Subject: Towed survey vehicle, 15 a year

We survey cable routes and old munitions grounds from chartered ships. We need an underwater survey vehicle that is towed on a cable and steers itself at a set height over the seabed. We expect to build 15 a year for our own fleet.

It works in the sea at 2 to 10 knots, down to 200 m. With the cable off it must fit a crate space of 3.6 x 1.5 x 0.8 m. We plan on 145 kg in air, and on no more than 10 kg of weight in water. Our winch allows a pull of 4.6 kN at 10 knots in a full dive. The cable may lead up to 15 degrees aside. It is armoured, 12 mm thick, and brings 230 V for 600 W, a fibre and a pair for the stop circuit.

It carries two side-scan arrays (690 x 93 x 12 mm), a multibeam head (140 x 160 mm), a navigator with Doppler log (148 mm across), a transponder (68 x 230 mm), an altimeter, a sound velocity probe and a magnetometer. The magnetometer must stay 0.7 m from any motor.

The deck's stop button must take power off the steering. If the supply fails under water, the vehicle must climb by itself. We lift it from a moving ship, so count its weight twice, with any water in it. It should hang within 5 degrees of level. The electronics must come out on deck with sonars and steering surfaces left on.

We aim for 60,000 euros each without sensors, and 10,000 for all tooling.

Our yard has welding, sheet metal, turning and milling, laminating, plastics work, printing and electronics assembly. Suppliers cast, forge, extrude, mould rubber and plastics, plate and paint.

## Design

**What the sea asks**

At 200 m the pressure is 1,025 × 9.81 × 200 = 2.0 MPa. At 10 knots (5.1 m/s) the flow's pressure is 13.6 kPa. Steering forces grow with the square of speed, so 10 knots sets the strength and 2 knots sets the control. The other load cases are the 4.6 kN tow pull at 15° aside, a snatch of twice that, and the hoist.

**1. A flooded hull round a small dry tube**

A dry hull 315 mm across and 2.8 m long would displace 218 litres and lift 224 kg. At 145 kg it would need some 80 kg of ballast. So the hull floods, and only sealed units in it stay dry: electronics, drives and sensors.

The electronics tube is 6061, 200 mm across and 600 long, with a 7 mm wall. It buckles at about 2.6 × 69,000 × 0.035^2.5 / 3 = 13.7 MPa. Its flat 18 mm caps see 1.24 × 2.0 × (98/18)² = 74 MPa as plain discs. That roughly doubles at a hole's edge, still below the alloy's 275.

Rigid PVC foam of 200 kg/m³ gives the lift. It bears 3 MPa.

**2. Rails carry the load, the skin only shapes the flow**

Six rails of one extruded section, 86 mm wide, join four rings, three frames and a carry-through plate. That is 8.1 m of rail per vehicle from one die.

A laminated skin would be stiff, but needs moulds. ASA sheet of 6 mm is cut flat and rolled hot over a form, which suits 15 a year and the tooling limit. It grows more than aluminium: 1.35 m × 72e-6 × 30 K = 2.9 mm. Each shell is therefore fixed at one station, slides under sleeve washers elsewhere, and has 3 mm gaps at its ends. Nose and tail curve two ways and are printed in nylon.

**3. Fixed wings with flaps**

Each wing lifts 2,150 N at 10 knots and full travel: 1,000 on the flap and 1,150 on the rest. About the rail's seat this makes 1,000 × 0.282 + 1,150 × 0.224 = 540 N m. If the whole wing turned, its shaft would carry that moment. In titanium grade 2 (yield 275 MPa) it would need 27 mm with no reserve.

So root, leading edge, tip and trailing rod form a fixed frame, and a 398 x 252.5 mm flap turns in it. Its 20 mm shaft runs in a bush at each end. Their middles are 418 mm apart, so the bending between them is 1,000 × (418/4 − 398/8) = 55 N m, or 100 MPa across the flats. The carry-through plate and the frame behind the drives each take half of the root moment.

At 2 knots both wings still give 2 × 2,150 × 0.04 = 172 N, against 98 N for 10 kg of weight in water.

**4. Four tail flaps from two motors**

An upright cross with these fins would stand 844 mm high, over the limit. Set as an X, the same fins span 620.

Opposite flaps share an axis, and the two axes cross. Four drives would avoid the crossing but double the cost. Instead each pair is joined by a titanium yoke, whose bar passes ahead of the crossing on one pair and behind it on the other. A 40 mm crank, a link and a 40 mm lever turn each yoke.

**5. Torque at each axis**

| | Wing flap | Tail pair |
|---|---|---|
| Needed | 1,000 N × 61 mm = 61 N m | 2 × 235 N × 29 mm = 14 N m |
| Motor × ratio, before losses | 0.75 × 160 = 120 N m | 0.75 × 100 = 75 N m |
| Rated / peak limit | 67 / 100 N m | 20 / 30 N m |

The fin figures scale the wing flap's load by area and its lever by chord. Both drives use hollow strain wave reducers, whose own bearings carry the output. Motor, board, rear cap and sensor rod are common to all four. The rod brings the output angle back through the reducer to a sensor on the board. Travel is ±25°, and a pin meets stops at about 29°. At 30 N m and full travel a tail link carries 30/(0.040 × cos 25°) = 830 N.

**6. Towing and lifting at separate points**

The tow pin stands 387 mm above the hull's axis. At 15° aside the cable pushes 1.19 kN sideways, 239 mm above the beams. If the bracket's 30 x 15 mm front leg took it all, the stress would be 253 MPa, or 506 in a snatch. Annealed 316 yields at about 205 and duplex 2205 at 450, so the bracket is 17-4PH plate aged to H1150, yield 725.

The centre of mass lies some 317 mm behind this pin. Lifted there, the vehicle would hang about 40° tail down. A swivel eye therefore stands over the centre of mass, rated 1,000 kg against 275 kg flooded × 2.

**7. Sensors, leads and loss of power**

The magnetometer sits in the nose, 0.83 m from the nearest motor. The multibeam and Doppler log look through the keel, and the arrays lie in pods that face 10° below level. The 8 mm leads have wet-mate plugs, and those from nose and tail run in channels in the foam.

The stop pair holds a relay that feeds the coils of the drive and battery relays, so a stop works whatever the processor does. If the supply fails with that loop closed, a 36 V battery powers the climb.

**Bought:** reducers, motors, sensors, converters, battery, connectors, seals, bushes, tow bearing, swivel eye, six zinc anodes.

**Making**

- Shells: sheet cut flat, rolled hot, drilled in a jig.
- Nose, tail fairing, fin flaps and fairings: nylon powder printing, no tools.
- Rails and wing leading edges: sawn from two extrusions, drilled.
- Frames, decks, brackets, links: laser-cut plate, holes finished in jigs.
- Tow beams: milled from 6061 plate with their feet, one for each side.
- Drive bodies, tube and caps: turned 6061, hard anodised.
- Wing tips, wing flaps, fin roots: milled acetal. Pods: routed HDPE.
- Foam: milled from sawn blocks.

**Assembly**

1. Build and test the drives.
2. Join side rails, frames and sensor deck; put in the wing drives.
3. Slide in the tube, closed in front. Fit belly sensors and nose.
4. Add forward foam, tow beams and lifting saddle.
5. Add the tail frame, yokes, links and wings.
6. Close the lower shell and tail fairing; fit the pods.
7. Push in the electronics tray with the aft cap. Add the aft deck and upper shell.
8. Fit fins and termination, then trim in a tank.

For service the termination with its clipped lead, the upper shell and the aft deck come off, and the tray is drawn aft.

**Check against the brief**

- Size: met, 3,200 x 1,300 x 716 mm over fins and tow bracket, within 3,600 x 1,500 x 800.
- Mass, 145 kg: missed. The estimate is about 165 kg, to be weighed. Can your deck and crate handling take that, plus the foam named below? If not, some 20 kg must come out before release.
- Weight in water: estimated at 5.4 kg before that foam is added, to be tested; movable lead weights set the trim.
- 200 m: to be tested at 3 MPa. The caps' hole edges then see 2 × 74 × 1.5 = 222 MPa, below 275. Caps of 15 mm would see 318 there and yield.
- 2 to 10 knots: control and height keeping to be tested. The wing drives have 6 N m in hand at 10 knots, less friction, and no brake. That friction has to be worked out before release; if it takes more, they need a larger reducer.
- Tow pull: not shown, to be tested. Wings and weight pull down 2 × 2,150 + 53 = 4,353 N, which leaves √(4,600² − 4,353²) = 1,490 N for drag. At the winch the cable's own weight in water comes on top. That weight and the drag of vehicle and cable must be calculated first; if the pull then passes 4.6 kN, flap travel at 10 knots must shrink.
- Cable: the cone takes 12 mm, the connectors a fibre and five cores, one of them earth. Does your cable have that core?
- 15° aside: the fork swings that far; its strength is to be tested. With one screw at each seat of the beams, the worst would see an estimated 7.5 kN against 9 kN of preload, and a snatch at that angle could open its seat. So the beams have feet with a second screw outboard of each, which leaves at most 2 × 7.5 / 2 = 7.5 kN per screw in a snatch.
- 600 W: to be tested. Drives at rated current take 432 W and the 24 V supply 144 W, before converter losses, so the controller holds their sum, losses included, to 600 W.
- Sensors: each has its seat and lead. The arrays' pockets are T-shaped, a 690 x 45 mm bar with a 205 x 93 mm stem. Is that your arrays' outline? A full rectangle needs larger pockets.
- Magnetometer: met, 0.83 m against 0.7.
- Stop and climb: provided, to be tested, but missed for one case. A cut cable opens the stop loop too, and then the vehicle can't climb. It needs enough foam to float by itself, which the wings can still hold down at 2 knots, and a way to shed a cut cable, too heavy to float, but never at a mere stop; both have to be worked out. If only the cores break and the armour still tows, flaps left in a dive outpull that foam, so the ship must stop.
- Hoist: the eye, rated 9.8 kN, meets 5.5 kN; a straight pull puts 1.4 kN on each of the saddle's four screws. Level within an estimated 3°, to be tested.
- Service: met, wings, fins and pods stay on.
- Price and tooling: not costed; quotes must be set against the 60,000 and 10,000 euros. Sheet shells, printed fairings, one rail section, shared drive parts and two tail drives serve them.

Two more weak spots remain. The wing's leading-edge joint sees about 368 N m, and its bolt keeps it shut to 370; only the trailing rod's share is in reserve. The joint must get a stronger bolt, drawn tighter, or a second one before any vehicle is released. The bracket's steel resists crevice corrosion less well than duplex, so it relies on its bond to the anodes, which has to be proved by measurement.

The model below still lacks the cure for a cut cable and the stronger wing joint, which hold up its release; the mass waits for your answer.

design.py (build123d, millimetres) builds the pieces and their assembly, and ends with product, the parts list, where each made piece names the folder of its shop programs. Its other words: bodies: what moves as one, the first standing still; joins: how the copies of a body hold; joints: a tree, each at 0 in the pose drawn; stops: copies that meet at the end of a range; loops: pins that close a linkage; couples: gears, screws, belts and cables; cables: drawn only; order: each copy with the way it comes from, and how far; show: about six seconds of the product at work; stands: false if it is held, hung or bolted down; yearly: how many are made in a year; spec: the ratings, loads, sizes and flows of such a product; drives: what moves each axis; balances: it walks, flies, swims or balances; unit: two parts of one bought reducer or screw. Part 1 of 5:

FILE: design.py
"""A towed, steered survey vehicle with two wing flaps and an X tail."""

import math
from collections import defaultdict, namedtuple
from types import SimpleNamespace

from build123d import *
from build123d.topology import SkipClean


# Stations (x) run aft from the nose. Angles round the hull run from the keel toward port.
AXIS_HEIGHT = 310
PORT, STARBOARD, TOP = 90, 270, 180

LENGTH, HULL_R, SKIN = 3200, 157.5, 6
INNER_R, SEAT_R = HULL_R - SKIN, HULL_R + 0.05  # what is screwed on has the seat's radius
NOSE_SEAM, TAIL_SEAM, SEAM_GAP = 320, 2820, 3  # the shells grow by the gap in 30 K; it also lets them be tilted off
SIDE_SEAM, SEAM_STEP, SEAM_HALF_GAP = 88, 342, 0.2  # the side seam's angle, the station ahead of which it lies on the beam, degrees of gap
PRY_NOTCH, STEP_GAP, AFT_NOTCH = 4, 1, 2796
NOSE_TIP_R, NOSE_FLANK_END, NOSE_WALL, NOSE_LIP_PLAY = 70, 275, 6, 0.6
TAIL_CROWN_R, TAIL_KNUCKLE_R, FLOOD_HOLE = 210, 60, 70
TAIL_LAND, TAIL_RELIEF, TAIL_LEAD_IN, TAIL_SLIT = 0.1, 1.3, 8, (3030, 3)  # play over the rails and over the stern ring; the slits' end and width
RING_SCREW_OFF = 20
RING_SCREW_ANGLES = [quarter + side * RING_SCREW_OFF for quarter in (0, 90, 180, 270) for side in (-1, 1)]
ROW_ANGLE, ROW_STATIONS = 82.5, (404, 625, 855, 1036, 1470, 1751, 1884)
SKIN_WASHER_D, SKIN_WASHER_THICK, SKIN_SLEEVE_D, SKIN_SCREW = 20, 2, 12, 6
SLEEVE_D, SLEEVE_BORE = 7.5, 5.3  # of the steel round the M5 screws of pods and fin roots, which takes their pull off the plastic
SKIN_SLOT, SKIN_ANCHOR_D = (SKIN_SLEEVE_D + 2 * SEAM_GAP, SKIN_SLEEVE_D + 1), 12.2  # a shell is fixed at one station and slides under its other washers
CLEATS, CLEAT_LENGTH = (560, 800, 1020, 1300, 1520, 1780, 2120, 2460), 60  # inside the upper shell's long edges
CLEAT_BACK, CLEAT_TOP, CLEAT_LAP, CLEAT_LEAD_IN, CLEAT_PLAY = 131, 68, 15, (2, 5), 0.3  # its inner face and top; how far it reaches down behind the side rail
KEEL_DRAINS = ((368, 14), (401, 6), (839, 6), (1108, 6), (1472, 14), (1946, 6), (2243, 6), (2498, 6), (2621, 14))  # station, diameter
FLANK_DRAINS = ((394, 60), (455, 60), (960, 50), (1025, 60), (1079, 17), (2677, 110), (2737, 110))  # station, angle
DRAIN_D, TAIL_DRAIN = 6, (2879, 14)
SPARE_HOLES = ((895, 60), (895, -60), (1342, 0), (1366, 0), (1578, 0), (1602, 0))  # for the M5 screws of other payloads; station, angle

# Frame
FRAME_R, FLAT, RAIL_WIDTH, RAIL_SCREW_Y = INNER_R - 0.1, 136, 86, 28
RING_THICK, RING_OPENING, RING_CORNER_R, NOTCH_PLAY = 15, 120, 25, 0.3
NOSE_RING, MID_RING, TAIL_RING, STERN_RING = 336, 2520, 2798, 2990
FRAMES = (1236, 1596, 1956)
CARRY_THROUGH, CARRY_HOLE_D, CARRY_HOLE_PITCH = 1068, 50, 70  # this plate ahead of the wing drives and the frame behind them each take half of the wings' root moment
FRAME_SCREW, FRAME_THREAD = 8, 22  # three at each end of both; drawn to 9 kN, they keep the side rail's seat shut to 390 N m
NOSE_BOLT_R, NOSE_BOSS_D, NOSE_BOSS_LENGTH = 128, 20, 20
FINS = (45, 135, 225, 315)
NOSE_LIP, SIDE_RAIL = NOSE_RING - RING_THICK / 2, (NOSE_RING - RING_THICK / 2, 2808)
LOWER_RAIL, FIN_RAIL = (1925, 3008), (2510, 3008)
LIGHTENING_R, LIGHTENING_D, RAIL_HOLE_PITCH, RAIL_HOLE_ROOM = 118, 36, 58, 40
DECK_THICK, DECK_RIM = 12, 24
DECK, TONGUE_START, TONGUE_WIDTH = (350, 1060), 200, 90
DECK_SCREWS, AFT_DECK, AFT_DECK_SCREWS = (370, 590, 810, 1040), (2215, 2495), (2255, 2480)
DECK_WINDOWS, AFT_DECK_WINDOWS = ((374, 412), (436, 552), (576, 655), (700, 755), (779, 816)), ((2239, 2273), (2297, 2413), (2437, 2471))
ANODE_STATIONS, ANODE_D, ANODE_THICK, CAP_ANODE = (1290, 2070), 50, 14, 22  # on the side rails; on the housing's caps, below their middle
WEIGHT_SIZE, WEIGHT_PITCH = (100, 40, 14), 60
DECK_WEIGHTS, AFT_WEIGHT_STATION = (990, 113), 2120  # the weights are moved between deck and lower rails to set the trim

# Buoyancy: rigid closed-cell PVC of 200 kg/m3, a subsea grade that bears 3 MPa, which carries the tail so that the hull hangs level in the sea
FOAM_FLAT, FOAM_SEAT, FOAM_WELL = 134, 38, 32
UPPER_FOAM, LOWER_FOAM = (150, CLEAT_BACK - 1), (148, FOAM_FLAT)  # radius, half width; the cleats pass beside the upper blocks, and the water drains under the lower
FOAM_LENGTH, FOAM_BOLTS, FOAM_UPPER = 260, ((60, 40), (200, -40)), (364, 628, 2225)  # the keel block hangs under the last
SHORT_FOAM_LENGTH, SHORT_FOAM_BOLTS, SHORT_FOAM = 120, ((60, 64), (60, -64)), 504  # under the sensor deck; it leaves room for a key on the nose's screws
CHANNEL_Y, CHANNEL_WIDTH, CHANNEL_DEPTH = 102, 36, 16
CROWN_WAY, PLUG_WAY = (66, 124), (82, 56)  # the width and top of the ways for the leads and for the aft cap's upper plugs
CROWN, AFT_CROWN = (334, 70, [CROWN_WAY]), (227, 40, [PLUG_WAY, CROWN_WAY])  # length, base, ways: over Doppler log and wing drives, and over the aft cap's plugs
BAY_FOAM, BAY_NOTCH, BAY_LEAD = (TAIL_RING + RING_THICK / 2, 2876), (-14, 58, 96), (96, -14, 26)  # the notch's sides and floor; the lead's y, z and hole
TAIL_FOAM, TAIL_FOAM_FLAT, PROBE_SLOT, FOAM_CORNER_R = (3012, 3104), -105, (68, 24), 14
STERN_FOAM, STERN_FOAM_R = (TAIL_FOAM[1], 3154), 118
ARCH_LENGTH, ARCH_GROOVE, FOAM_WASHER = FRAMES[1] - FRAMES[0] - RING_THICK, 90, (6.4, 30, 1.5)
ARCH_NOTCH = (100, 48)  # the legs reach down to the tube's axis; the length and height by which they are cut back in front, for the anodes

# Wings. Chord sizes run from the flap's hinge, spans from the hull's axis. A foil is circles (x, radius) joined by arcs.
WING_X, HALF_SPAN = 1154, 650
WING_FLANGE_FOIL = ([(-60, 36), (0, 50), (256, 7)], (260, 900))
WING_FOIL = ([(-54, 18), (0, 28), (236, 7.5)], (200, None))
FLAP_FOIL = ([(0, 26.5), (222, 4)], (1800,))
WING_FLANGE_TOP, WING_STUB_TOP, WING_TIP_BASE, ROOT_FILLET = 184, 216, 620, 4
WING_NOTCH = ([(-60, 37.5), (0, 52.5), (256, 8)], (260, 900))  # in the flat shells, which come off with the wings on
WING_SEAT_R, ROOT_BASE = FRAME_R + 0.05, 148  # holes from the hull's side start at the base
ROOT_WELLS, ROOT_WELL_TOP = ((48, 50), (102, 50), (152, 40), (194, 32)), 179  # x, diameter; they lighten the root
WING_COVE_R, WING_LIP = 27.5, -9
WING_ROOT_SCREWS, WING_ROOT_SEAT = ((-70, 23), (-26, 36), (48, 36), (132, 27)), 177
WING_SPAR_X, WING_DOWEL_X, WING_ROD_X = -40, -62, WING_FOIL[0][-1][0]
WING_TIP_DOWELS = ((WING_DOWEL_X, 0), (-32, 15))  # the pair keeps the tip, and so the flap's bush, from turning on the leading edge
ROOT_BOLT, ROOT_BOLT_X, ROOT_BOLT_THREAD = 16, -43, 34  # drawn to 50 kN, it keeps the leading edge's joint shut to 370 N m
SPAR_ROOT_SEAT, ROD_ROOT_SEAT, SPAR_TIP_SEAT, ROD_TIP_SEAT = 176, 178, 639, 643
FLAP_SPAN, FLAP_MID = 398, (WING_STUB_TOP + WING_TIP_BASE) / 2
FLAP_END_ROOM = 1.5  # to each bush and each shoulder of its shaft: the acetal grows when it is hot or soaked
RIBS, RIB_SCREW_X, EDGE_SCREWS = (-110, 0, 110), (35, 71, 107), [(154, y) for y in (-160, 0, 160)]
RIB_THICK, RIB_PLAY, RIB_HEAD, RIB_TAIL, RIB_JAW = 20, 0.2, (-10, 26, 19), (115, 5), (11, 3.5)  # front, back, half height; end, half height; end, corner
RIB_SLOT_CORNER, RIB_SLOT_OVER = 4, 3.3  # a slot runs so far past the rib, whose corners are sharp
RIB_SCREW_SEAT, EDGE_SCREW_SEAT, FLAP_THREAD = 12, 4, 9.2
FLAP_GROOVE, FLAP_POCKET, FLAP_POCKET_X, FLAP_WAY = 20.2, (100, 13), 74, 12  # the pockets' length and depth; the width of their flood ways
FLAP_POCKETS = ((55, 76), (159, 60))  # to either side of the middle rib: distance, width
ROD_D, DOWEL_D, DOWEL_LENGTH, DOWEL_SEAT = 12, 6, 16, 5.95  # the seat in acetal is reamed tight
SHAFT_D, SHAFT_PLAY, WING_SHAFT, WING_SHAFT_FLATS = 20, 0.05, (143, 634), 14
HEXAGON, HEXAGON_PLAY, HEXAGON_LENGTH, COUPLING_ROOM = 17, 0.05, 17, (32, 200)  # the wing shaft's end plugs into its drive
HEXAGON_TURNS, HEXAGON_RUN_OUT = (0, 60, 120), 8  # its three pairs of flats, and the radius in which they end
KEY_SIZE, KEY_LENGTH, KEYSEAT_WIDTH, KEYSEAT_DEPTH, KEYWAY_DEPTH = 6, 20, 5.97, 3.5, 2.8  # DIN 6885 A 6 x 6 in a P9 seat
WING_BUSH, FIN_BUSH, FIN_TIP_BUSH = (20, 23, 16.5, 30, 1.5), (16, 18, 12, 24, 1), (12, 14, 9, 20, 1)  # bore, seat, length, flange, its thickness
LINK_BUSH, BUSH_PLAY = (10, 12, 7, 18, 1), 0.08  # the bores are E10, and their underwater grade closes by less than 0.02 when soaked

# Tail fins
FIN_X, FIN_SPAN = 2930, 422
FIN_FLANGE_FOIL = ([(-100, 29), (-55, 35), (121, 7)], (400, 600))
FIN_ROOT_FOIL = ([(-84, 10), (-35, 16), (117, 7.5)], (400, None))
FIN_TIP_FOIL = ([(-67, 10), (-35, 16), (117, 7.5)], (150, None))
FIN_FLAP_FOIL = ([(0, 12.5), (103, 3)], (900,))
FIN_FLANGE_TOP, FIN_STUB_TOP, FIN_TIP_BASE, FIN_FLAP = 174, 199, 402, (200.5, 399.5)  # the flap floats 0.5 to the root's bush and 1.5 to the tip's
FIN_COVE_R, FIN_LIP = 13.5, -5
FIN_ROOT_SCREWS, FIN_ROOT_SEAT, FIN_WASHER = ((-102, 18), (-66, 25), (-10, 24), (62, 16)), 168, (5.3, 10, 1)  # ISO 7089 M5
FIN_SEAT_R = HULL_R + 0.4  # a root stands on steel pillars, clear of the fairing and of the shells that its nose laps
PILLAR_D, PILLAR_FOOT, PILLAR_SHOULDER = 10, 148, 158
PILLAR_SPOT_FACE, PILLAR_WAY, PILLAR_ROOM, PILLAR_GRIP = 10.5, 10.6, 10.2, 7.45  # its holes: in the rail, in the fairing, and the two in the root
FIN_SPAR_X, FIN_DOWEL_X, FIN_ROD_X = -55, -28, FIN_TIP_FOIL[0][-1][0]
FIN_SPAR_D, FIN_SPAR = 14, (181, 408)
FIN_SPAR_SEATS, FIN_ROD_SEATS = (172, 415), (179, 416)
FIN_SHAFT_D, FIN_SHAFT, FIN_SHAFT_FLATS = 16, (114, 410), 12
FIN_FLAP_SCREWS, FIN_FLAP_SEAT, FIN_FLAP_PLAY = (235, 300, 365), 11.6, 0.3  # they draw the flap's nose tight on one flat
FIN_FLATS_TURN = 70  # so that a driver passes the spar

# Tail linkage: a parallelogram from each drive to its yoke
TAIL_DRIVES = {"A": (135, 2715, -1), "B": (225, 2590, 1)}  # angle, station, the way its yoke's bar is set off
TAIL_DRIVE_FACE, POST_SIZE = 98, (24, 48)
LEVER, LEVER_BASE, LEVER_THICK, LEVER_END_R, LEVER_HUB_R = 40, 116, 12, 11, 19
YOKE_OFFSET, YOKE_BAR, YOKE_SCREW_Y, YOKE_END_R = (-32, -11), (12, 30), 8, 9
YOKE_FLAT, YOKE_SCREW_FIT = 18, 6.05
LINK_THICK, LINK_WIDTH, LINK_EYE_R = 6, 18, 11
LINK_PIN_D, LINK_PIN_OUT, LINK_PIN_HEAD, CLIP = 10, 10.2, (13, 2), (8, 16, 1)  # DIN 6799 8: groove, outside, thickness

# Drives: z = 0 at the reducer's seat, output upward. Both sizes share motor, board, cap and sensor rod
DRIVE_D, DRIVE_NOSE_D, DRIVE_NOSE_LENGTH = 118, 50, 13
DRIVE_JOINT, DRIVE_BACK, DRIVE_CAP_THICK, DRIVE_CAP_SPIGOT, DRIVE_CAP_BOLT_R = -10, -77, 7, 8, 52
STATOR_SEAT, STATOR_LIP_D, BOARD_SEAT, BOARD_BAY_D = -33, 67.6, -54, 88
DRIVE_PORT, DRIVE_PORT_R, DRIVE_WAIST = -62, 57, (-48, -20)
COVER_SCREW_SEAT, SEAL_PLAY = 17, 0.1
SEAL_WIDTH, SEAL_DEPTH, SEAL_LAND, SEAL_GAP = 3.2, 3.75, 3, 0.15  # ISO 7425-2 grooves: each seal has its own, and is backed by a land
DRIVE_CORD, GROOVE_DEPTH, GROOVE_WIDTH = 2, 0.75, 1.35  # the groove's depth and width in cords
OUTPUT_FLANGE_THICK, OUTPUT_KEY = 11, 58
STOP_PIN, STOP_PIN_HOLE, STOP_PIN_SUNK = (6, 18), 5.97, 13
STOP_ANGLE, STOP_SLOT_CORNER = 29, 3.5
HUB_SHOULDER_D, HUB_PILOT, HUB_FLOOR, WING_HUB_LENGTH = 46, 3.5, 4, 16.5
ROD_END, ROD_SEAT, SENSOR_ROD_D, SENSOR_ROD_THREAD, MAGNET = -51.5, 27, 10, 8, (6, 3)
DRIVE_BOARD_D, DRIVE_BOARD_BOLT_R, BOARD_THICK = 86, 39, 1.6
FLAP_SPEED, FLAP_RANGE = 60, 25
REDUCER_20 = SimpleNamespace(  # strain wave unit 20
    ratio=100, d=74, depth=25.5, flange_d=95, flange_thick=8, bolt_r=42, screw=3, hole=3.5, face=19, output_d=62, output_bolt_r=23, output_bolts=8, recess_d=31,
    shaft_d=26, bore=21, input=-31.5, input_d=34, input_bolt_r=13.75)
REDUCER_25 = SimpleNamespace(  # strain wave unit 25
    ratio=160, d=90, depth=27.5, flange_d=115, flange_thick=9, bolt_r=51, screw=4, hole=4.5, face=21, output_d=76, output_bolt_r=28.5, output_bolts=12, recess_d=40,
    shaft_d=35, bore=29, input=-33.5, input_d=42, input_bolt_r=17.75)
# drop: how much lower the motor's end lies; steps: where each bore of the cover begins, and its diameter; torque: rated, peak
TAIL_UNIT = SimpleNamespace(
    reducer=REDUCER_20, drop=0, d=DRIVE_D, top_d=DRIVE_D, spigot_d=98, waist_r=44, bolt_r=54, thread=9, face=34, mount=(40, 16), steps=((12, 76), (20, 60)),
    shaft_d=SHAFT_D, flange_d=58, end=69, stop_slot=(24, 37.5), torque=(20, 30))  # its current is limited to spare the yokes
WING_UNIT = SimpleNamespace(
    reducer=REDUCER_25, drop=4, d=138, top_d=119, spigot_d=118, waist_r=50, bolt_r=64, thread=8.5, face=36, mount=(50, 16), steps=((13.5, 92), (22, 70)),
    shaft_d=28, flange_d=68, end=59, stop_slot=(29, 42.5), torque=(67, 100))  # at 10 knots and full travel a flap asks 61 N m
STATOR_D, STATOR_BORE, STACK, WINDING, ROTOR_BORE, AIR_GAP, STATOR_SLOTS, ROTOR_POLES = 70, 51, 10, 5, 40, 0.6, 18, 20  # frameless motor 70 x 10

# Tow bracket and termination
TOW_PIN, TOW_ANGLE, TOW_RANGE, TOW_SIDE, TOW_TWIST = (1378, 387), 14.5, (-20, 100), 15, 5  # the termination follows the cable so far aside, and twists so far
TOW_THICK, TOW_HEAD_R, TOW_EAR, TOW_FLANKS = 15, 19, 20, (10, 94)  # the flanks' lean
TOW_FEET, TOW_CROTCH = (1384, 1414, 1548, 1596), (1399, 319)  # the legs' edges where they meet the beams, the fork between them
TOW_BOLTS, TOW_BOLT_HOLE, TOW_SLOT = (1400, 1488, 1578), 10.5, (1352, TOW_THICK + 6)  # the slot's front end and width, which passes the bearing's ball
TOW_PIN_D, TOW_BALL, TOW_BEARING, TOW_BALL_PLAY = 14, (25.4, 19), (29, 13.5), 0.03  # ISO 12240-1 series K, size 14: diameter and width of ball and ring
TOW_BEARING_PRESS = 0.04  # it holds the ring against some 5 kN, four times the side pull
FORK_FLOOR, FORK_RELIEF = 20.6, 27  # the floor's lower half is cut back by this angle, so that the cable can lead below level
FORK_FLARE, FORK_CORNER_R = 30, 6  # ahead of the pin, so that the floor's corners clear the tilted bracket
LIFT_X, SADDLE_ENDS, SADDLE_THICK, SADDLE_SCREW, SADDLE_ROOM = 1695, (-81, 37), 15, 25, 30  # the eye stands over the centre of mass; the rest is measured from it
TOW_SOCKET_X, TOW_SOCKET_FLANGE, TOW_SOCKET_BOLTS, TOW_SOCKET_HOLE, TOW_SOCKET_GATE = -57, 40, 31, 24, 15  # its lead is laid in by the gate
EYE_THREAD, EYE_SHANK, EYE_COLLAR, EYE_RING, EYE_HEIGHT = 14, 21, (32, 12), (54, 32), 56  # it swivels under the hook, and is rated for the hull full of water
EYE_SLEEVE, EYE_FOOT, EYE_HEAD, EYE_KEY, EYE_PLAY = 18, 3, (23, 4), 10, 0.1  # its screw clamps a sleeve, round which the eye turns
BEAM_WIDTH, BEAM_BASE, BEAM_TOP = 20, 108, 148  # their screws into the frames bear the bracket's roll when the cable leads aside
BEAM = (FRAMES[0] - RING_THICK / 2, FRAMES[-1] + RING_THICK / 2)
BEAM_Y = (TOW_THICK + BEAM_WIDTH) / 2
BEAM_FOOT = (14, 12)  # reach and thickness; a second screw in each foot keeps the seats shut in a snatch from aside
BEAM_FOOT_Y = BEAM_Y + (BEAM_WIDTH + BEAM_FOOT[0]) / 2
TERMINATION_D, TERMINATION, FORK_WIDTH, TERMINATION_BORE = 48, (-30, 300), TOW_BALL[1] + 0.2, 22
TOW_WINDOW, TOW_WINDOW_SIZE = 54, (32, 20)
TOW_SHOULDER = (TOW_PIN[0] + 30, TOW_PIN[1] - 26)  # where the rear leg begins
TOW_PIN_HEAD, TOW_PIN_SEAT, TOW_PIN_KEY = (20, 5.5), -16.5, (8, 4)  # the head lies flush in the port cheek
TOW_NUT, TOW_NUT_SEAT, TOW_NUT_ROOM, TOW_PIN_END, SPLIT_PIN_Y = 10, 17, 24, 30.5, 27.2  # sunk in the starboard cheek
SPLIT_PIN, SPLIT_PIN_WIRE, SPLIT_PIN_EYE, SPLIT_PIN_OPEN = (2.5, 16), 2.2, 4.6, 60  # ISO 1234 2.5 x 16
P_CLIPS, P_CLIP_INSET, P_CLIP_REACH, P_CLIP_BAND = (220, 90), 19, 11, 1.5  # up the rear leg's starboard face
CONE_COLLAR, CONE_THREAD, CONE_PITCH, CONE_SPIGOT, CONE_NIPPLE = 24, 36, 1.5, 28, (28, 25)
CONE_LOCK_ANGLE, SPANNER_HOLE = -60, (6, 5)
RESTRICTOR_LENGTH, RESTRICTOR_D, TOW_CABLE_D = 194, (50, 18), 12

# Side-scan pods: u runs up the pod's face, n out from the hull's axis
POD_ANGLE, POD_X, POD_LENGTH, POD_FACE = 80, 1963, 753, 175
POD_SECTION = ((21, 150), (21, 160), (11, POD_FACE), (-107, POD_FACE), (-121, 172.5), (-135, 95), (-124, 87))  # (u, n); the ends lie inside the hull
POD_SLIDE = 1.3  # the pod is fixed at its middle screws, and its ends move so far in 25 K
POD_CAP_ROWS, POD_CAP_FOCUS = ((POD_SLIDE, 1), (35, 0.88), (65, 0.62), (86, 0.24)), (-48, 146)  # length, scale; the point that the cap runs to
POD_SCREWS, POD_HIGH_ANGLE, POD_LOW_ANGLE, POD_CAP_ANGLE, POD_CAP_SCREW = [39 + 112 * k for k in range(7)], 81.5, 31, 56, 21
POD_SEAT, POD_FLANGE = 165, (11, 1)  # where the sleeves' flanges lie on pod and caps; their diameter and thickness
POD_COUNTERBORE, POD_SLEEVE_WAY = 11.5, 7.8
ARRAY_X, ARRAY_BAR, ARRAY_STEM, ARRAY_TOP, ARRAY_THICK, ARRAY_CORNER = 400, (690, 45), (205, 93), -10, 12, 5
ARRAY_SCREWS, ARRAY_SEAT, ARRAY_LEAD = ((-300, -44), (300, -44), (-70, -85), (70, -85)), 158, (167, -33)
POD_SCREW_WAY = SLEEVE_D + 2 * SEAM_GAP  # in the shell, which slides round the pod's sleeves
LEAD_HOLE = 26  # in pod and shell; it passes the array's moulded plug
BOOT_SIZE, BOOT_X, BOOT_U = (110, 34, 9), -154, -79

# Belly sensors
MULTIBEAM_X, MULTIBEAM_SIZE, MULTIBEAM_FACE, MULTIBEAM_TAB = 717, (140, 160), -159, (32, -42, 12)
MULTIBEAM_BOLTS, SENSOR_GAP = (100, 120), 2  # the shell slides round the belly's sensors
MULTIBEAM_FACE_SCREWS = (124, 144)
RAMP_WIDTH, RAMP_ROWS = 166, ((545, 135.5, 159), (580, 148, 167), (615, 155, 171), (645, 158, 172))  # station, depth at the edge and on the keel
RAMP_SCREWS = ((577, 0, 161.5), (618, -25, 161.5), (618, 25, 161.5))  # station, angle, seat
DVL_X, DVL_D, DVL_FACE, DVL_TOP, DVL_TILT, DVL_CROWN = 967, 148, -148, 66, 25, 22
DVL_FLANGE, DVL_BOLT_R = (184, 12), 84
COLLAR_R, COLLAR_RIM, COLLAR_FLOOR = 116, 9, (-108, -102)

# Nose and tail sensors
TRANSPONDER_TIP, TRANSPONDER_ANGLE, TRANSPONDER_LENGTH = (38, 169), 19, 230
TRANSPONDER_D, CAGE_D, CAGE_LENGTH, CAGE_RIM, CAGE_DEPTH, CAGE_HOLES, CAGE_HOLE_ANGLE = 68, 68, 80, 73, 22, (15, 65), 20
CRADLE_SCREWS, CRADLE_WIDTH, CRADLE_FLOOR, CRADLE_X = ((200, 17), (240, 20)), 124, 8, (186, 256)  # station, angle off the top
WINDOW_X, WINDOW_SIZE, WINDOW_DEPTH, WINDOW_CORNER = 139, (68, 74), 20, 6
BEZEL_SCREWS, BEZEL_X, BEZEL_WIDTH, PAD_THICK = ((98, 26), (181, 21), (212, 14)), (84, 224), 124, 12
ALTIMETER_D, ALTIMETER_LENGTH, ALTIMETER_EARS = 44, 52, 58
MAGNETOMETER_D, MAGNETOMETER_X, MAGNETOMETER_Z, CLAMP_X, CLAMP_PITCH = 32, (190, 290), 22, (215, 270), 56
PROBE_X, PROBE_D, PROBE_FACE, PROBE_GAP, PROBE_LENGTH = 3037, 36, -154, 47, 110
PROBE_CLAMP = (-118, 24)  # height of the clamp screw, its distance from the probe

# Electronics housing and leads
TUBE_D, TUBE_WALL, TUBE_SEAL_D, TUBE_LENGTH, TUBE_DROP = 200, 7, 188, 600, -20
TUBE_COLLAR, TUBE_PLAY = (206, 8), 0.5  # the aft cap's screws clamp the collar to the last frame; the tube is turned outside and in
TUBE_AFT = FRAMES[-1] + RING_THICK / 2 + TUBE_COLLAR[1]
CAP_THICK, CAP_SPIGOT, CAP_RECESS_D, CAP_FLANGE_D, CAP_BOLT_R, CAP_SCREW, CAP_GROOVE, TUBE_CORD = 18, 26, 154, 228, 107, 8, 17, 4
TUBE_RELIEF_D, TUBE_RELIEF = 190, 11.5  # the O-ring passes the screw holes unsqueezed
CAP_JACK_R, CAP_NOTCH = 99.5, (95.6, 24, 3)  # jacking threads over the collar; the front cap's pry notches: floor, width, depth
PORT_R, PORT_THREAD, PORT_PITCH, PORTS = 62, 12, 1, 8
PORT_USE = {  # going round each cap from the keel
    "Front cap": ("port", "multibeam", "transponder", "Doppler log", "depth switch", "magnetometer", "altimeter", "starboard"),
    "Aft cap": ("vent", "starboard array", "probe", "tow", "B", "A", "port array", "spare"),
}
TRAY_LENGTH, TRAY_WIDTH, TRAY_NECK, TRAY_THICK, TRAY_DROP, TRAY_FLANGE, TRAY_BEND_R = 482, 178, 76, 5, -14, 36, 7.5
TRAY_SCREWS, TRAY_SCREW_HEIGHT = (-24, 0, 24), 12
BAFFLE_D, BAFFLE_THICK, BAFFLE_WAY = 185, 6, (60, 22, 44)  # the wires' holes: y, z, diameter
FAN_SIZE, FAN_THICK, FAN_FLANGE, FAN_BORE, FAN_HUB, FAN_BOLTS, FAN_HOLE, FAN_DROP = 60, 25, 4, 57, 31, 50, 4.3, -52
EARTH_X, CAP_EARTH, FRAME_EARTH, LUG_THICK, STAR_WASHER, BATTERY_PAD = 34, (-36, 86), -136, 1, (4.3, 8, 0.5), 3  # the caps' lugs lie inside and outside
CONTROLLER_X, CONTROLLER_SIZE, CONTROLLER_BOLTS, STANDOFF, STANDOFF_STUD = 125, (140, 150), (130, 140), 10, 4
MODULES = {  # middle along the tray, side, size, the holes in its foot
    "Sensor converter": (360, -1, (100, 60, 25), (112, 44)),
    "Power converter": (168, -1, (225, 110, 41), (237, 90)),
    "Fibre switch": (262, 1, (90, 80, 28), (70, 92)),
    "Battery": (385, 1, (140, 80, 70), (110, 106)),
}
MODULE_FOOT = 4
LEAK_PROBE, LEAK_PROBE_R = (8, 16, 3), 87  # one lies at each end of the tube's floor, 2 mm above it
SOCKET_HEX, SOCKET_BASE, SOCKET_D, SOCKET_LENGTH = 19, 8, 15.5, 22
PLUG_D, PLUG_GRIP, PLUG_LENGTH, ELBOW_HEIGHT, ELBOW_REACH, LEAD_D = 22, 0.5, 58, 34, 30, 8
HYBRID_THREAD, HYBRID_PITCH, HYBRID_HEX, HYBRID_D, HYBRID_PLUG_D = 18, 1.5, 27, 21.5, 28  # the tow lead's connectors: three power pins, two for the stop loop, and a fibre

# ISO metric screws, A4-70: pitch, clearance hole, cap head, countersunk head, key
PITCH = {3: 0.5, 4: 0.7, 5: 0.8, 6: 1, 8: 1.25, 10: 1.5, 12: 1.75, 14: 2, 16: 2}
CLEARANCE = {3: 3.4, 4: 4.5, 5: 5.5, 6: 6.6, 8: 9, 10: 11, 16: 17.5}
CAP_HEAD = {3: 5.5, 4: 7, 5: 8.5, 6: 10, 8: 13, 10: 16, 16: 24}
COUNTERBORE = {3: 6.5, 4: 8, 5: 9.5, 6: 13, 10: 21, 16: 32}
WASHERS = {6: (6.4, 12, 1.6), 10: (10.5, 20, 2), 16: (17, 30, 3)}  # ISO 7089: bore, outside, thickness
SUNK_HEAD = 2.24
INSERTS = {"Insert M4": (4, 8), "Short insert M5": (5, 6), "Insert M6": (6, 12)}  # thread, length; they are 1 larger than their thread
LOCK_NUTS = {4: (7, 3.2, 5), 10: (16, 8.4, 11.4)}  # ISO 10511: across flats, thread, overall
HEX_KEY, SUNK_KEY = {3: 2.5, 4: 3, 5: 4, 6: 5, 8: 6, 10: 8, 16: 14}, {4: 2.5, 5: 3, 6: 4, 8: 5}

UP = (Align.CENTER, Align.CENTER, Align.MIN)
DOWN = (Align.CENTER, Align.CENTER, Align.MAX)
FLIP = Rot(180, 0, 0)
AFT, FORWARD = Rot(0, 90, 0), Rot(0, -90, 0)
TO_STARBOARD, TO_PORT = Rot(-90, 0, 0), Rot(90, 0, 0)


def sin(degrees):
    return math.sin(math.radians(degrees))


def cos(degrees):
    return math.cos(math.radians(degrees))


def around(angle):
    """The frame whose z points out of the hull at that angle, and whose x points aft."""
    return Rot(180 - angle, 0, 0)


def radial(x, angle, r):
    return around(angle) * Pos(x, 0, r)


def circle_of(r, count, z=0, start=0):
    return [Rot(0, 0, start + k * 360 / count) * Pos(r, 0, z) for k in range(count)]


def corners(x, y, z=0):
    return [Pos(a * x, b * y, z) for a in (-1, 1) for b in (-1, 1)]


def both_sides(points):
    return [(x, side * y) for x, y in points for side in (-1, 1)]


def rail_crown(y, size):
    """Where a countersunk head lies just under a rail's curved face."""
    return round(math.sqrt(FRAME_R**2 - (abs(y) + size + 1) ** 2), 1)


# Holes go down the z of their places. A tapped hole has a plain core beyond its thread; a countersink opens on up for its rise.
Holes = namedtuple("Holes", "kind places d depth head head_depth pitch rise", defaults=(0, 0, 0, 0))
SINK_RISE = 3


def drilled(places, d, depth):
    return Holes("drill", places, d, depth)


def reamed(places, d, depth):
    return Holes("ream", places, d, depth)


def flat_bottomed(places, d, depth):
    return Holes("flat", places, d, depth)


def tapped(places, size, depth, pitch=None):
    return Holes("tap", places, size, depth, pitch=pitch or PITCH[size])


def countersunk(places, size, depth):
    return Holes("sink", places, CLEARANCE[size], depth, size * SUNK_HEAD, rise=max(SINK_RISE, size / 2))


def counterbored(places, size, depth, seat):
    """seat is the depth of the screw's head."""
    return Holes("counterbore", places, CLEARANCE[size], depth, COUNTERBORE[size], seat + (WASHERS[size][2] if size in WASHERS else 0))


def cut_holes(holes):
    for h in holes:
        with Locations(*h.places):
            Cylinder(h.d / 2, h.depth, align=DOWN, mode=Mode.SUBTRACT)
            if h.kind == "tap":
                Cylinder((h.d - h.pitch) / 2, h.depth + 2 * h.pitch, align=DOWN, mode=Mode.SUBTRACT)
            if h.kind == "counterbore":
                Cylinder(h.head / 2, h.head_depth, align=DOWN, mode=Mode.SUBTRACT)
            if h.kind == "sink":
                with Locations((0, 0, h.rise)):
                    Cone(h.d / 2 - 0.5, h.head / 2 + h.rise, (h.head - h.d) / 2 + h.rise + 0.5, align=DOWN, mode=Mode.SUBTRACT)


def outline(points):
    with BuildSketch() as sketch:
        with BuildLine():
            Polyline(*points, close=True)
        make_face()
    return sketch.sketch


def turn(points, mode=Mode.ADD):
    """Revolves a half section (radius, z) about z."""
    revolve(Plane.XZ * outline(points), Axis.Z, mode=mode)


def foil(circles, crowns):
    """A symmetric section: circles on the chord, joined by tangent arcs of the crowns' radii, or by straight flanks."""
    touches = []
    for (xa, ra), (xb, rb), crown in zip(circles, circles[1:], crowns):
        if crown:
            x = (xa + xb) / 2 + ((crown - ra) ** 2 - (crown - rb) ** 2) / (2 * (xb - xa))
            leans = [(xa - x) / (crown - ra), (xb - x) / (crown - rb)]
        else:
            leans = [(ra - rb) / (xb - xa)] * 2
        touches += [(x0 + r * lean, r * math.sqrt(1 - lean**2)) for (x0, r), lean in zip(((xa, ra), (xb, rb)), leans)]
    radii = [r for crown, (_, after) in zip(crowns, circles[1:]) for r in (crown, after)]
    with BuildSketch() as section:
        with BuildLine():
            for side in (1, -1):
                for a, b, r in zip(touches, touches[1:], radii):
                    ends = (a[0], side * a[1]), (b[0], side * b[1])
                    RadiusArc(*ends, side * r) if r else Line(*ends)
            for (x, y), tip in ((touches[0], circles[0][0] - circles[0][1]), (touches[-1], sum(circles[-1]))):
                ThreePointArc((x, y), (tip, 0), (x, -y))
        make_face()
    return section.sketch


def hull_body(r=HULL_R):
    return Solid.make_cylinder(r, 2 * LENGTH, Plane.YZ.offset(-LENGTH))


# ---------------------------------------------------------------- skin
MID_R = HULL_R - SKIN / 2
SHELL = (NOSE_SEAM + SEAM_GAP, TAIL_SEAM - SEAM_GAP)


def off_axis(y, r=MID_R):
    """Degrees round the hull from a radius to a line parallel with it, y to one side."""
    return math.degrees(math.asin(y / r))


def arc_angle(length):
    return math.degrees(length / MID_R)


def sector(x0, x1, a0, a1):
    """An opening with radial edges, between two stations and two angles."""
    with BuildPart() as opening:
        extrude(Plane.YZ.offset(x0) * outline([(0, 0)] + [(-2 * HULL_R * sin(a), -2 * HULL_R * cos(a)) for a in (a0 + (a1 - a0) * k / 4 for k in range(5))]), x1 - x0, dir=(1, 0, 0))
    return opening.part


def keel_window(r):
    """A circle of the flat shell round the Doppler log, with radial edges."""
    with BuildPart() as window:
        for depth in (80, 170):
            with BuildSketch(Plane.XY.offset(-depth)):
                with BuildLine():
                    add(Edge.make_spline([Vector(DVL_X + r * cos(a), depth * math.tan(r * sin(a) / MID_R)) for a in range(0, 360, 15)], periodic=True, parameters=[k / 24 for k in range(25)]))
                make_face()
        loft(ruled=True)
    return window.part


def wing_notch():
    """The flat shells' opening round a wing's root, with radial edges."""
    with BuildPart() as notch:
        for depth in (80, 170):
            with BuildSketch(Plane.XY.offset(depth)):
                with BuildLine():
                    for edge in foil(*WING_NOTCH).edges():
                        Spline(*[(p.X, depth * math.tan(p.Y / MID_R)) for p in (edge @ (k / 8) for k in range(9))])
                make_face()
        loft(ruled=True)
    return notch.part


def pod_place(side):
    return radial(POD_X, side * POD_ANGLE, 0)


POD_ROWS = ((POD_SCREWS, POD_HIGH_ANGLE), (POD_SCREWS[:-1], POD_LOW_ANGLE), ((-POD_CAP_SCREW, POD_LENGTH + POD_CAP_SCREW), POD_CAP_ANGLE))


def pod_screws(side):
    """Seats of the sleeves: the upper row, the lower row and the two caps'."""
    return [[radial(POD_X + x, side * angle, POD_SEAT) for x in row] for row, angle in POD_ROWS]


def shell_holes(upper):
    """Plain radial holes, (station, angle, diameter): drains, and ways for the screws and leads that pass the shell."""
    holes = [(x, 0, d) for x, d in KEEL_DRAINS] + [(x, a, DRAIN_D) for x, a in both_sides(FLANK_DRAINS)] + [(x, a, CLEARANCE[5]) for x, a in SPARE_HOLES]
    pod = [(POD_X + x, angle) for row, angle in POD_ROWS for x in row]
    holes += [(x, a, POD_SCREW_WAY) for x, a in both_sides(pod)] + [(x, a, LEAD_HOLE) for x, a in both_sides([(POD_X + ARRAY_LEAD[0], POD_ANGLE + off_axis(ARRAY_LEAD[1]))])]
    return [(x, a % 360 if upper else (a + 180) % 360 - 180, d) for x, a, d in holes if (cos(a) < 0) == upper]


SADDLE_WIDTH, SADDLE = TOW_THICK + 2 * BEAM_WIDTH, [LIFT_X + end for end in SADDLE_ENDS]


def shell_openings(upper):
    """Openings and notches with straight edges: two stations, two angles."""
    if upper:
        edge, (front, *_, back) = SIDE_SEAM + SEAM_HALF_GAP, WING_NOTCH[0]
        port = [(SHELL[0] - 1, SEAM_STEP + STEP_GAP, edge - 1, PORT + SEAM_HALF_GAP), (WING_X + front[0] - front[1], WING_X + sum(back), edge - 1, PORT + 1)]
        tow = [(TOW_SLOT[0], SADDLE[0], TOW_SLOT[1]), (SADDLE[0] - SEAM_GAP, SADDLE[1] + SADDLE_ROOM, SADDLE_WIDTH + 2 * SEAM_GAP)]
        return port + [(x0, x1, 360 - b, 360 - a) for x0, x1, a, b in port] + [(x0, x1, TOP - arc_angle(width / 2), TOP + arc_angle(width / 2)) for x0, x1, width in tow]
    edge = SIDE_SEAM - SEAM_HALF_GAP
    port = [(SEAM_STEP, SHELL[1] + 1, edge, PORT + 1), (SEAM_STEP - PRY_NOTCH, SEAM_STEP + 1, edge + 0.6, PORT + 1), (AFT_NOTCH, AFT_NOTCH + PRY_NOTCH, edge - arc_angle(PRY_NOTCH), PORT)]
    reach, half = MULTIBEAM_SIZE[0] / 2 + SENSOR_GAP, off_axis(MULTIBEAM_SIZE[1] / 2 + 0.6, INNER_R)
    x0, x1 = MULTIBEAM_X - reach, MULTIBEAM_X + reach
    tab = (x1 - 1, x1 + MULTIBEAM_TAB[0], -off_axis(MULTIBEAM_TAB[2] + 1, INNER_R), -off_axis(MULTIBEAM_TAB[1] - 1, INNER_R))
    return port + [(a, b, -d, -c) for a, b, c, d in port] + [(x0, x1, -half, half), tab]


def shell_span(upper):
    return (SIDE_SEAM + SEAM_HALF_GAP, 360 - SIDE_SEAM - SEAM_HALF_GAP) if upper else (SEAM_HALF_GAP - PORT, PORT - SEAM_HALF_GAP)


def shell_screws(upper):
    """Station and angle of the pair that fixes a shell, and of the screws in slots. The pods hold the lower shell's aft corners."""
    near, far = RING_SCREW_OFF, PORT - RING_SCREW_OFF
    if upper:
        spots = [(x, near) for x in (NOSE_RING, *FRAMES, MID_RING, TAIL_RING)] + [(x, far) for x in (NOSE_RING, TAIL_RING)]
        spots, anchor = [(x, TOP + a) for x, a in both_sides(spots)], FRAMES[1]
    else:
        spots, anchor = both_sides([(NOSE_RING, near), (NOSE_RING, far), (TAIL_RING, near)] + [(x, ROW_ANGLE) for x in ROW_STATIONS]), ROW_STATIONS[4]
    return [spot for spot in spots if spot[0] == anchor], [spot for spot in spots if spot[0] != anchor]


def shell_fits(upper):
    """The seats of the washers that fix a shell, and of the ramp's inserts."""
    return [(x, a, SKIN_ANCHOR_D) for x, a in shell_screws(upper)[0]] + [(x, a, INSERTS["Short insert M5"][0] + 1) for x, a, _ in RAMP_SCREWS if not upper]


def shell_drilling(holes):
    return [drilled([radial(x, a, HULL_R + 1) for x, a, size in holes if size == d], d, SKIN + 2) for d in sorted({d for _, _, d in holes})]


def make_shell(upper):
    notch = wing_notch()
    with BuildPart() as shell:
        with BuildSketch(Plane.YZ.offset(SHELL[0])):
            Circle(HULL_R)
            Circle(INNER_R, mode=Mode.SUBTRACT)
        extrude(amount=SHELL[1] - SHELL[0])
        add(sector(0, LENGTH, *shell_span(upper)), mode=Mode.INTERSECT)
        for opening in shell_openings(upper):
            add(sector(*opening), mode=Mode.SUBTRACT)
        with Locations(*[radial(WING_X, wing, 0) for wing in (PORT, STARBOARD)]):
            add(notch, mode=Mode.SUBTRACT)
        if not upper:
            add(keel_window(COLLAR_R), mode=Mode.SUBTRACT)
        with BuildSketch(*[Plane(radial(x, a, HULL_R)) for x, a in shell_screws(upper)[1]]):
            SlotOverall(*SKIN_SLOT)
        extrude(amount=-SKIN - 1, mode=Mode.SUBTRACT)
        cut_holes(shell_drilling(shell_holes(upper) + shell_fits(upper)))
    return shell.part


def make_upper_shell():
    return make_shell(True)


def make_lower_shell():
    return make_shell(False)


def make_cleat():
    """Cemented inside the upper shell, it hooks behind the side rail as the shell is lowered, keeps the seam shut against the wing's suction, and slides along the rail."""
    hook, sole, tip = FLAT - CLEAT_PLAY, RAIL_WIDTH / 2 + 1, RAIL_WIDTH / 2 - CLEAT_LAP
    low, high = [(math.sqrt(INNER_R**2 - z**2), z) for z in (sole, CLEAT_TOP)]
    with BuildPart() as cleat:
        with BuildSketch(Plane.YZ) as section:
            with BuildLine():
                Polyline(high, (CLEAT_BACK, CLEAT_TOP), (CLEAT_BACK, tip), (hook - CLEAT_LEAD_IN[0], tip), (hook, tip + CLEAT_LEAD_IN[1]), (hook, sole), low)
                RadiusArc(high, low, INNER_R)
            make_face()
            fillet(section.vertices().sort_by(Axis.X)[-1], 1)
        extrude(amount=CLEAT_LENGTH / 2, both=True)
    return cleat.part


SKIN_WASHER_OUTSIDE = [(SKIN_SLEEVE_D / 2 - 0.4, FRAME_R - HULL_R), (SKIN_SLEEVE_D / 2, FRAME_R - HULL_R + 0.4), (SKIN_SLEEVE_D / 2, 0), (SKIN_WASHER_D / 2, 0),
                       (SKIN_WASHER_D / 2, SKIN_WASHER_THICK / 2), ((SKIN_WASHER_D - SKIN_WASHER_THICK) / 2, SKIN_WASHER_THICK)]
SKIN_WASHER_BORE = [(SKIN_SCREW * SUNK_HEAD / 2, SKIN_WASHER_THICK), (CLEARANCE[SKIN_SCREW] / 2, SKIN_WASHER_THICK - (SKIN_SCREW * SUNK_HEAD - CLEARANCE[SKIN_SCREW]) / 2),
                    (CLEARANCE[SKIN_SCREW] / 2, FRAME_R - HULL_R)]


def make_skin_washer():
    """Its sleeve stands on the frame and takes the screw's pull, so that the shell can slide."""
    with BuildPart() as washer:
        turn(SKIN_WASHER_OUTSIDE + SKIN_WASHER_BORE)
    return washer.part


NOSE_FLANK_R = ((NOSE_FLANK_END - NOSE_TIP_R) ** 2 / (HULL_R - NOSE_TIP_R) + HULL_R + NOSE_TIP_R) / 2


def on_nose(x, angle, sunk=0):
    """A place on the nose's flank, with z square to the skin."""
    lean = math.degrees(math.asin((NOSE_FLANK_END - x) / NOSE_FLANK_R))
    return radial(x, angle, HULL_R - NOSE_FLANK_R * (1 - cos(lean))) * Rot(0, -lean, 0) * Pos(0, 0, -sunk)


def nose_body(inset=0):
    lean = math.degrees(math.asin((NOSE_FLANK_END - NOSE_TIP_R) / (NOSE_FLANK_R - NOSE_TIP_R)))
    tip, r = NOSE_TIP_R - inset, HULL_R - inset
    blend = (NOSE_TIP_R - tip * sin(lean), tip * cos(lean))
    with BuildPart() as body:
        with BuildSketch():
            with BuildLine():
                RadiusArc((inset, 0), blend, tip)
                RadiusArc(blend, (NOSE_FLANK_END, r), NOSE_FLANK_R - inset)
                Polyline((NOSE_FLANK_END, r), (NOSE_SEAM, r), (NOSE_SEAM, 0), (inset, 0))
            make_face()
        revolve(axis=Axis.X)
    return body.part


TRANSPONDER = Pos(TRANSPONDER_TIP[0], 0, TRANSPONDER_TIP[1]) * Rot(0, TRANSPONDER_ANGLE - 90, 0)  # z points out of its cage
WINDOW = on_nose(WINDOW_X, 0)
BEZEL_PLACES = [on_nose(x, a, 0.2) for x, a in both_sides(BEZEL_SCREWS)]
CRADLE_PLACES = [on_nose(x, TOP + a, 0.2) for x, a in both_sides(CRADLE_SCREWS)]
NOSE_BOLTS = [radial(NOSE_LIP, a, NOSE_BOLT_R) * AFT for a in FINS]


def make_nose():
    head, hole = 6 * SUNK_HEAD / 2, CLEARANCE[6] / 2
    with BuildPart() as countersink:
        turn([(0, -NOSE_WALL - 2), (hole, -NOSE_WALL - 2), (hole, hole - head), (head, 0), (head, SINK_RISE), (0, SINK_RISE)])
    with BuildPart() as nose:
        add(nose_body())
        add(nose_body(NOSE_WALL), mode=Mode.SUBTRACT)
        with BuildSketch(Plane.YZ.offset(NOSE_LIP)):  # the lip that centres it in the shells
            Circle(FRAME_R - NOSE_LIP_PLAY)
            Circle(FRAME_R - NOSE_WALL, mode=Mode.SUBTRACT)
        extrude(amount=NOSE_SEAM - NOSE_LIP)
        with BuildSketch(Plane.YZ.offset(NOSE_SEAM)):
            Circle(HULL_R - NOSE_WALL / 2)
            Circle(FRAME_R - NOSE_WALL, mode=Mode.SUBTRACT)
        extrude(amount=-NOSE_WALL)
        for length, start, reach in ((NOSE_BOSS_LENGTH, NOSE_SEAM, HULL_R - NOSE_WALL / 2), (NOSE_LIP - NOSE_SEAM, NOSE_LIP, FRAME_R - NOSE_WALL / 2)):  # bosses
            with BuildSketch(Plane.YZ.offset(start)):
                with PolarLocations(NOSE_BOLT_R, len(FINS), start_angle=FINS[0]):
                    Circle(NOSE_BOSS_D / 2)
                    Rectangle(reach - NOSE_BOLT_R, NOSE_BOSS_D, align=(Align.MIN, Align.CENTER))
            extrude(amount=-length)
        with BuildSketch(Plane(WINDOW)):
            RectangleRounded(WINDOW_SIZE[0] + 0.6, WINDOW_SIZE[1] + 0.6, WINDOW_CORNER + 0.3)
        extrude(amount=WINDOW_DEPTH, both=True, mode=Mode.SUBTRACT)
        cut_holes([drilled([TRANSPONDER], TRANSPONDER_D + 1, TRANSPONDER_LENGTH), drilled([TRANSPONDER], CAGE_RIM + 1, CAGE_LENGTH + 1)])
        with Locations(*BEZEL_PLACES, *CRADLE_PLACES):
            add(countersink.part, mode=Mode.SUBTRACT)
        cut_holes([drilled(NOSE_BOLTS, 7, 17)])
    return nose.part


def nose_pad(x0, x1, width, side):
    """A block that lies against the inside of the nose, above (1) or below (-1) its axis."""
    with BuildPart() as pad:
        add(nose_body(NOSE_WALL + 0.05))
        with Locations(((x0 + x1) / 2, 0, side * HULL_R / 2)):
            Box(x1 - x0, width, HULL_R, mode=Mode.INTERSECT)
        add(nose_body(NOSE_WALL + PAD_THICK), mode=Mode.SUBTRACT)
    return pad.part


def pad_holes(places):
    return drilled([place * Pos(0, 0, 1 - NOSE_WALL) for place in places], INSERTS["Insert M6"][0] + 1, PAD_THICK + 2)


ALTIMETER = WINDOW * Pos(0, 0, -WINDOW_DEPTH - PAD_THICK) * FLIP  # its ears' seat; z points into the nose
ALTIMETER_SCREWS = [Pos(0, side * ALTIMETER_EARS / 2) for side in (-1, 1)]

def make_window_bezel():
    with BuildPart() as bezel:
        with BuildSketch(Plane(WINDOW)):
            RectangleRounded(*WINDOW_SIZE, WINDOW_CORNER)
        extrude(amount=-WINDOW_DEPTH - PAD_THICK)
        add(nose_body(), mode=Mode.INTERSECT)
        add(nose_pad(*BEZEL_X, BEZEL_WIDTH, -1))
        for inset, depth in ((2, -1), (7, WINDOW_DEPTH)):  # the well that the altimeter looks through
            with BuildSketch(Plane(WINDOW).offset(-depth)):
                RectangleRounded(WINDOW_SIZE[0] - 2 * inset, WINDOW_SIZE[1] - 2 * inset, inset + 2)
        loft(mode=Mode.SUBTRACT)
        cut_holes([drilled([ALTIMETER], ALTIMETER_D + 0.6, PAD_THICK + 1), pad_holes(BEZEL_PLACES), drilled([ALTIMETER * p for p in ALTIMETER_SCREWS], 5, INSERTS["Insert M4"][1] + 1)])
    return bezel.part


TRANSPONDER_END = TRANSPONDER * Pos(0, 0, -TRANSPONDER_LENGTH) * FLIP  # z points aft
TRANSPONDER_SCREWS = [Pos(0, side * 23) for side in (-1, 1)]


def make_transponder_cradle():
    with BuildPart() as cradle:
        with Locations(TRANSPONDER_END * Pos(0, 0, CRADLE_FLOOR)):
            Cylinder(TRANSPONDER_D / 2 + 6, 80, align=DOWN)
        add(nose_body(NOSE_WALL + 1), mode=Mode.INTERSECT)
        add(nose_pad(*CRADLE_X, CRADLE_WIDTH, 1))
        floor = TRANSPONDER_END * Pos(0, 0, CRADLE_FLOOR)
        cut_holes([drilled([TRANSPONDER_END], TRANSPONDER_D + 0.6, TRANSPONDER_LENGTH), drilled([floor], PLUG_D + 3, CRADLE_FLOOR)])
        cut_holes([drilled([floor * p for p in TRANSPONDER_SCREWS], CLEARANCE[6], CRADLE_FLOOR), pad_holes(CRADLE_PLACES)])
    return cradle.part


def tail_body(inset=0):
    crown_x, knuckle_y = LENGTH - TAIL_CROWN_R, HULL_R - TAIL_KNUCKLE_R
    rise = math.degrees(math.asin(knuckle_y / (TAIL_CROWN_R - TAIL_KNUCKLE_R)))
    shoulder = (crown_x + (TAIL_CROWN_R - TAIL_KNUCKLE_R) * cos(rise), HULL_R - inset)
    blend = (crown_x + (TAIL_CROWN_R - inset) * cos(rise), (TAIL_CROWN_R - inset) * sin(rise))
    with BuildPart() as body:
        with BuildSketch():
            with BuildLine():
                Polyline((LENGTH - inset, 0), (TAIL_SEAM, 0), (TAIL_SEAM, HULL_R - inset), shoulder)
                RadiusArc(shoulder, blend, TAIL_KNUCKLE_R - inset)
                RadiusArc(blend, (LENGTH - inset, 0), TAIL_CROWN_R - inset)
            make_face()
        revolve(axis=Axis.X)
    return body.part


PROBE_LUG = 9
PROBE_SCREW = Pos(PROBE_X - PROBE_LUG, PROBE_CLAMP[1], PROBE_CLAMP[0]) * FORWARD
PROBE_NUT = PROBE_SCREW * Pos(0, 0, -2 * PROBE_LUG) * FLIP


def make_tail_fairing():
    top = PROBE_CLAMP[0] + PROBE_LUG
    with BuildPart() as tail:
        add(tail_body())
        add(tail_body(SKIN), mode=Mode.SUBTRACT)
        with BuildSketch(Plane.YZ.offset(TAIL_SEAM)):  # it clears the stern ring, and has lands over the four rails
            Circle(FRAME_R + TAIL_RELIEF)
            with PolarLocations(0, 2, start_angle=FINS[0], angular_range=180):
                Rectangle(3 * HULL_R, RAIL_WIDTH - 4, mode=Mode.SUBTRACT)
            Circle(FRAME_R + TAIL_LAND)
        extrude(amount=TAIL_FOAM[0] - TAIL_SEAM, mode=Mode.SUBTRACT)
        with Locations(Pos(TAIL_SEAM, 0, 0) * AFT):
            Cone(FRAME_R + TAIL_RELIEF + 1, FRAME_R, TAIL_LEAD_IN, align=UP, mode=Mode.SUBTRACT)
        with Locations((PROBE_X, 0, top)):  # a slit collar for the probe
            Cylinder(PROBE_D / 2 + 4, top + MID_R - 2, align=DOWN)
            with Locations((0, PROBE_CLAMP[1], 0)):
                Box(2 * PROBE_LUG, 14, 2 * PROBE_LUG, align=DOWN)
                Box(2, 20, 34, align=DOWN, mode=Mode.SUBTRACT)
            Cylinder(PROBE_D / 2 + 0.05, HULL_R, align=DOWN, mode=Mode.SUBTRACT)
        for fin in FINS:  # slots under the roots pass the fin shafts, and run on as slits, so that the four leaves spring to the rails
            with BuildSketch(Plane(radial(TAIL_SEAM, fin, INNER_R - 2))):
                SlotCenterToCenter(2 * (FIN_X - TAIL_SEAM), FIN_SHAFT_D + 4)
                SlotOverall(2 * (TAIL_SLIT[0] - TAIL_SEAM), TAIL_SLIT[1])
            extrude(amount=SKIN + 4, mode=Mode.SUBTRACT)
        screws = [around(fin) * Pos(FIN_X + x, y, HULL_R) for fin in FINS for x, y in both_sides(FIN_ROOT_SCREWS)]
        cut_holes([drilled(screws, PILLAR_WAY, 2 * SKIN), drilled([radial(TAIL_DRAIN[0], 0, HULL_R)], TAIL_DRAIN[1], 2 * SKIN)])
        cut_holes([drilled([Pos(LENGTH, 0, z) * AFT for z in (-FLOOD_HOLE, FLOOD_HOLE)], FLOOD_HOLE / 2, 40)])  # flood holes
        cut_holes([drilled([PROBE_SCREW], CLEARANCE[4], PROBE_LUG), drilled([PROBE_NUT], 5, PROBE_LUG)])
    return tail.part


def make_multibeam_ramp():
    with BuildPart() as ramp:
        for x, edge, keel in RAMP_ROWS:
            with BuildSketch(Plane.YZ.offset(x)):
                with BuildLine():
                    ThreePointArc((-RAMP_WIDTH / 2, -edge), (0, -keel), (RAMP_WIDTH / 2, -edge))
                    Polyline((RAMP_WIDTH / 2, -edge), (RAMP_WIDTH / 2, -100), (-RAMP_WIDTH / 2, -100), (-RAMP_WIDTH / 2, -edge))
                make_face()
        loft()
        add(hull_body(SEAT_R), mode=Mode.SUBTRACT)
        cut_holes([counterbored([radial(x, a, seat + 20) for x, a, seat in RAMP_SCREWS], 5, 40, 20)])
    return ramp.part


def make_doppler_collar():
    with BuildPart() as collar:
        add(keel_window(COLLAR_R - 0.1))
        add(hull_body(), mode=Mode.INTERSECT)
        split(bisect_by=Plane.XY.offset(COLLAR_FLOOR[1]), keep=Keep.BOTTOM)
        add(keel_window(COLLAR_R - COLLAR_RIM).split(Plane.XY.offset(COLLAR_FLOOR[0]), Keep.BOTTOM), mode=Mode.SUBTRACT)
        cut_holes([drilled([Pos(DVL_X, 0, 0)], DVL_D + 2 * SENSOR_GAP, HULL_R)])
    return collar.part


# ---------------------------------------------------------------- side-scan pods
def array_outline(grow=0):
    with BuildSketch() as face:
        for length, width in (ARRAY_BAR, ARRAY_STEM):
            with Locations((0, ARRAY_TOP - width / 2)):
                Rectangle(length + 2 * grow, width + 2 * grow)
        fillet(face.vertices(), ARRAY_CORNER + grow)
    return face.sketch


def array_pocket(side):
    return Pos(ARRAY_X, 0, POD_FACE) * Rot(0, 0, 90 - 90 * side) * array_outline(0.5)


def pod_rows(side):
    """The seats of the upper and the lower row in the pod's own frame."""
    return [[pod_place(side).inverse() * p for p in row] for row in pod_screws(side)[:2]]


def pod_slots(row, width):
    """A round hole at the middle screw, and slots at the others."""
    with BuildSketch(Plane(row[0])) as slots:
        for k, x in enumerate(POD_SCREWS[:len(row)]):
            with Locations((x - POD_SCREWS[0], 0)):
                Circle(width / 2) if k == len(POD_SCREWS) // 2 else SlotCenterToCenter(2 * POD_SLIDE, width)
    return slots.sketch


POD_WALL = 14  # more than stands above or below a sleeve's seat


def pod_holes(side):
    """The way for the array's lead, and its screws' holes from the back."""
    back = [Pos(ARRAY_X + x, side * u, ARRAY_SEAT - 32) * FLIP for x, u in ARRAY_SCREWS]
    return [flat_bottomed([Pos(ARRAY_LEAD[0], side * ARRAY_LEAD[1], POD_FACE - ARRAY_THICK)], LEAD_HOLE, POD_WALL), counterbored(back, 5, 38, 32)]


def make_port_pod():
    with BuildPart() as pod:
        extrude(Plane.YZ * outline(POD_SECTION), POD_LENGTH, dir=(1, 0, 0))
        add(hull_body(SEAT_R), mode=Mode.SUBTRACT)
        extrude(array_pocket(1), ARRAY_THICK, dir=(0, 0, -1), mode=Mode.SUBTRACT)
        cut_holes(pod_holes(1))
        for row in pod_rows(1):
            extrude(pod_slots(row, POD_COUNTERBORE), POD_WALL, mode=Mode.SUBTRACT)
            extrude(pod_slots(row, POD_SLEEVE_WAY), -POD_WALL, mode=Mode.SUBTRACT)
    return pod.part


def make_starboard_pod():
    return mirror(make_port_pod(), Plane.XZ)


def make_left_pod_cap():
    """Ahead of the port pod and behind the starboard one."""
    u0, n0 = POD_CAP_FOCUS
    with BuildPart() as cap:
        loft([Plane.YZ.offset(-x) * outline([(u0 + (u - u0) * size, n0 + (n - n0) * size) for u, n in POD_SECTION]) for x, size in POD_CAP_ROWS])
        add(hull_body(SEAT_R), mode=Mode.SUBTRACT)
        cut_holes([Holes("counterbore", [pod_place(1).inverse() * pod_screws(1)[2][0] * Pos(0, 0, 30)], POD_SLEEVE_WAY, 30 + POD_WALL, POD_COUNTERBORE, 30)])
    return cap.part


def make_right_pod_cap():
    return mirror(make_left_pod_cap(), Plane.XZ)


POD_SLEEVE_END = FRAME_R - POD_SEAT
POD_SLEEVE_OUTSIDE = [(SLEEVE_D / 2 - 0.2, POD_SLEEVE_END), (SLEEVE_D / 2, POD_SLEEVE_END + 0.6), (SLEEVE_D / 2, 0), (POD_FLANGE[0] / 2, 0), (POD_FLANGE[0] / 2, POD_FLANGE[1])]
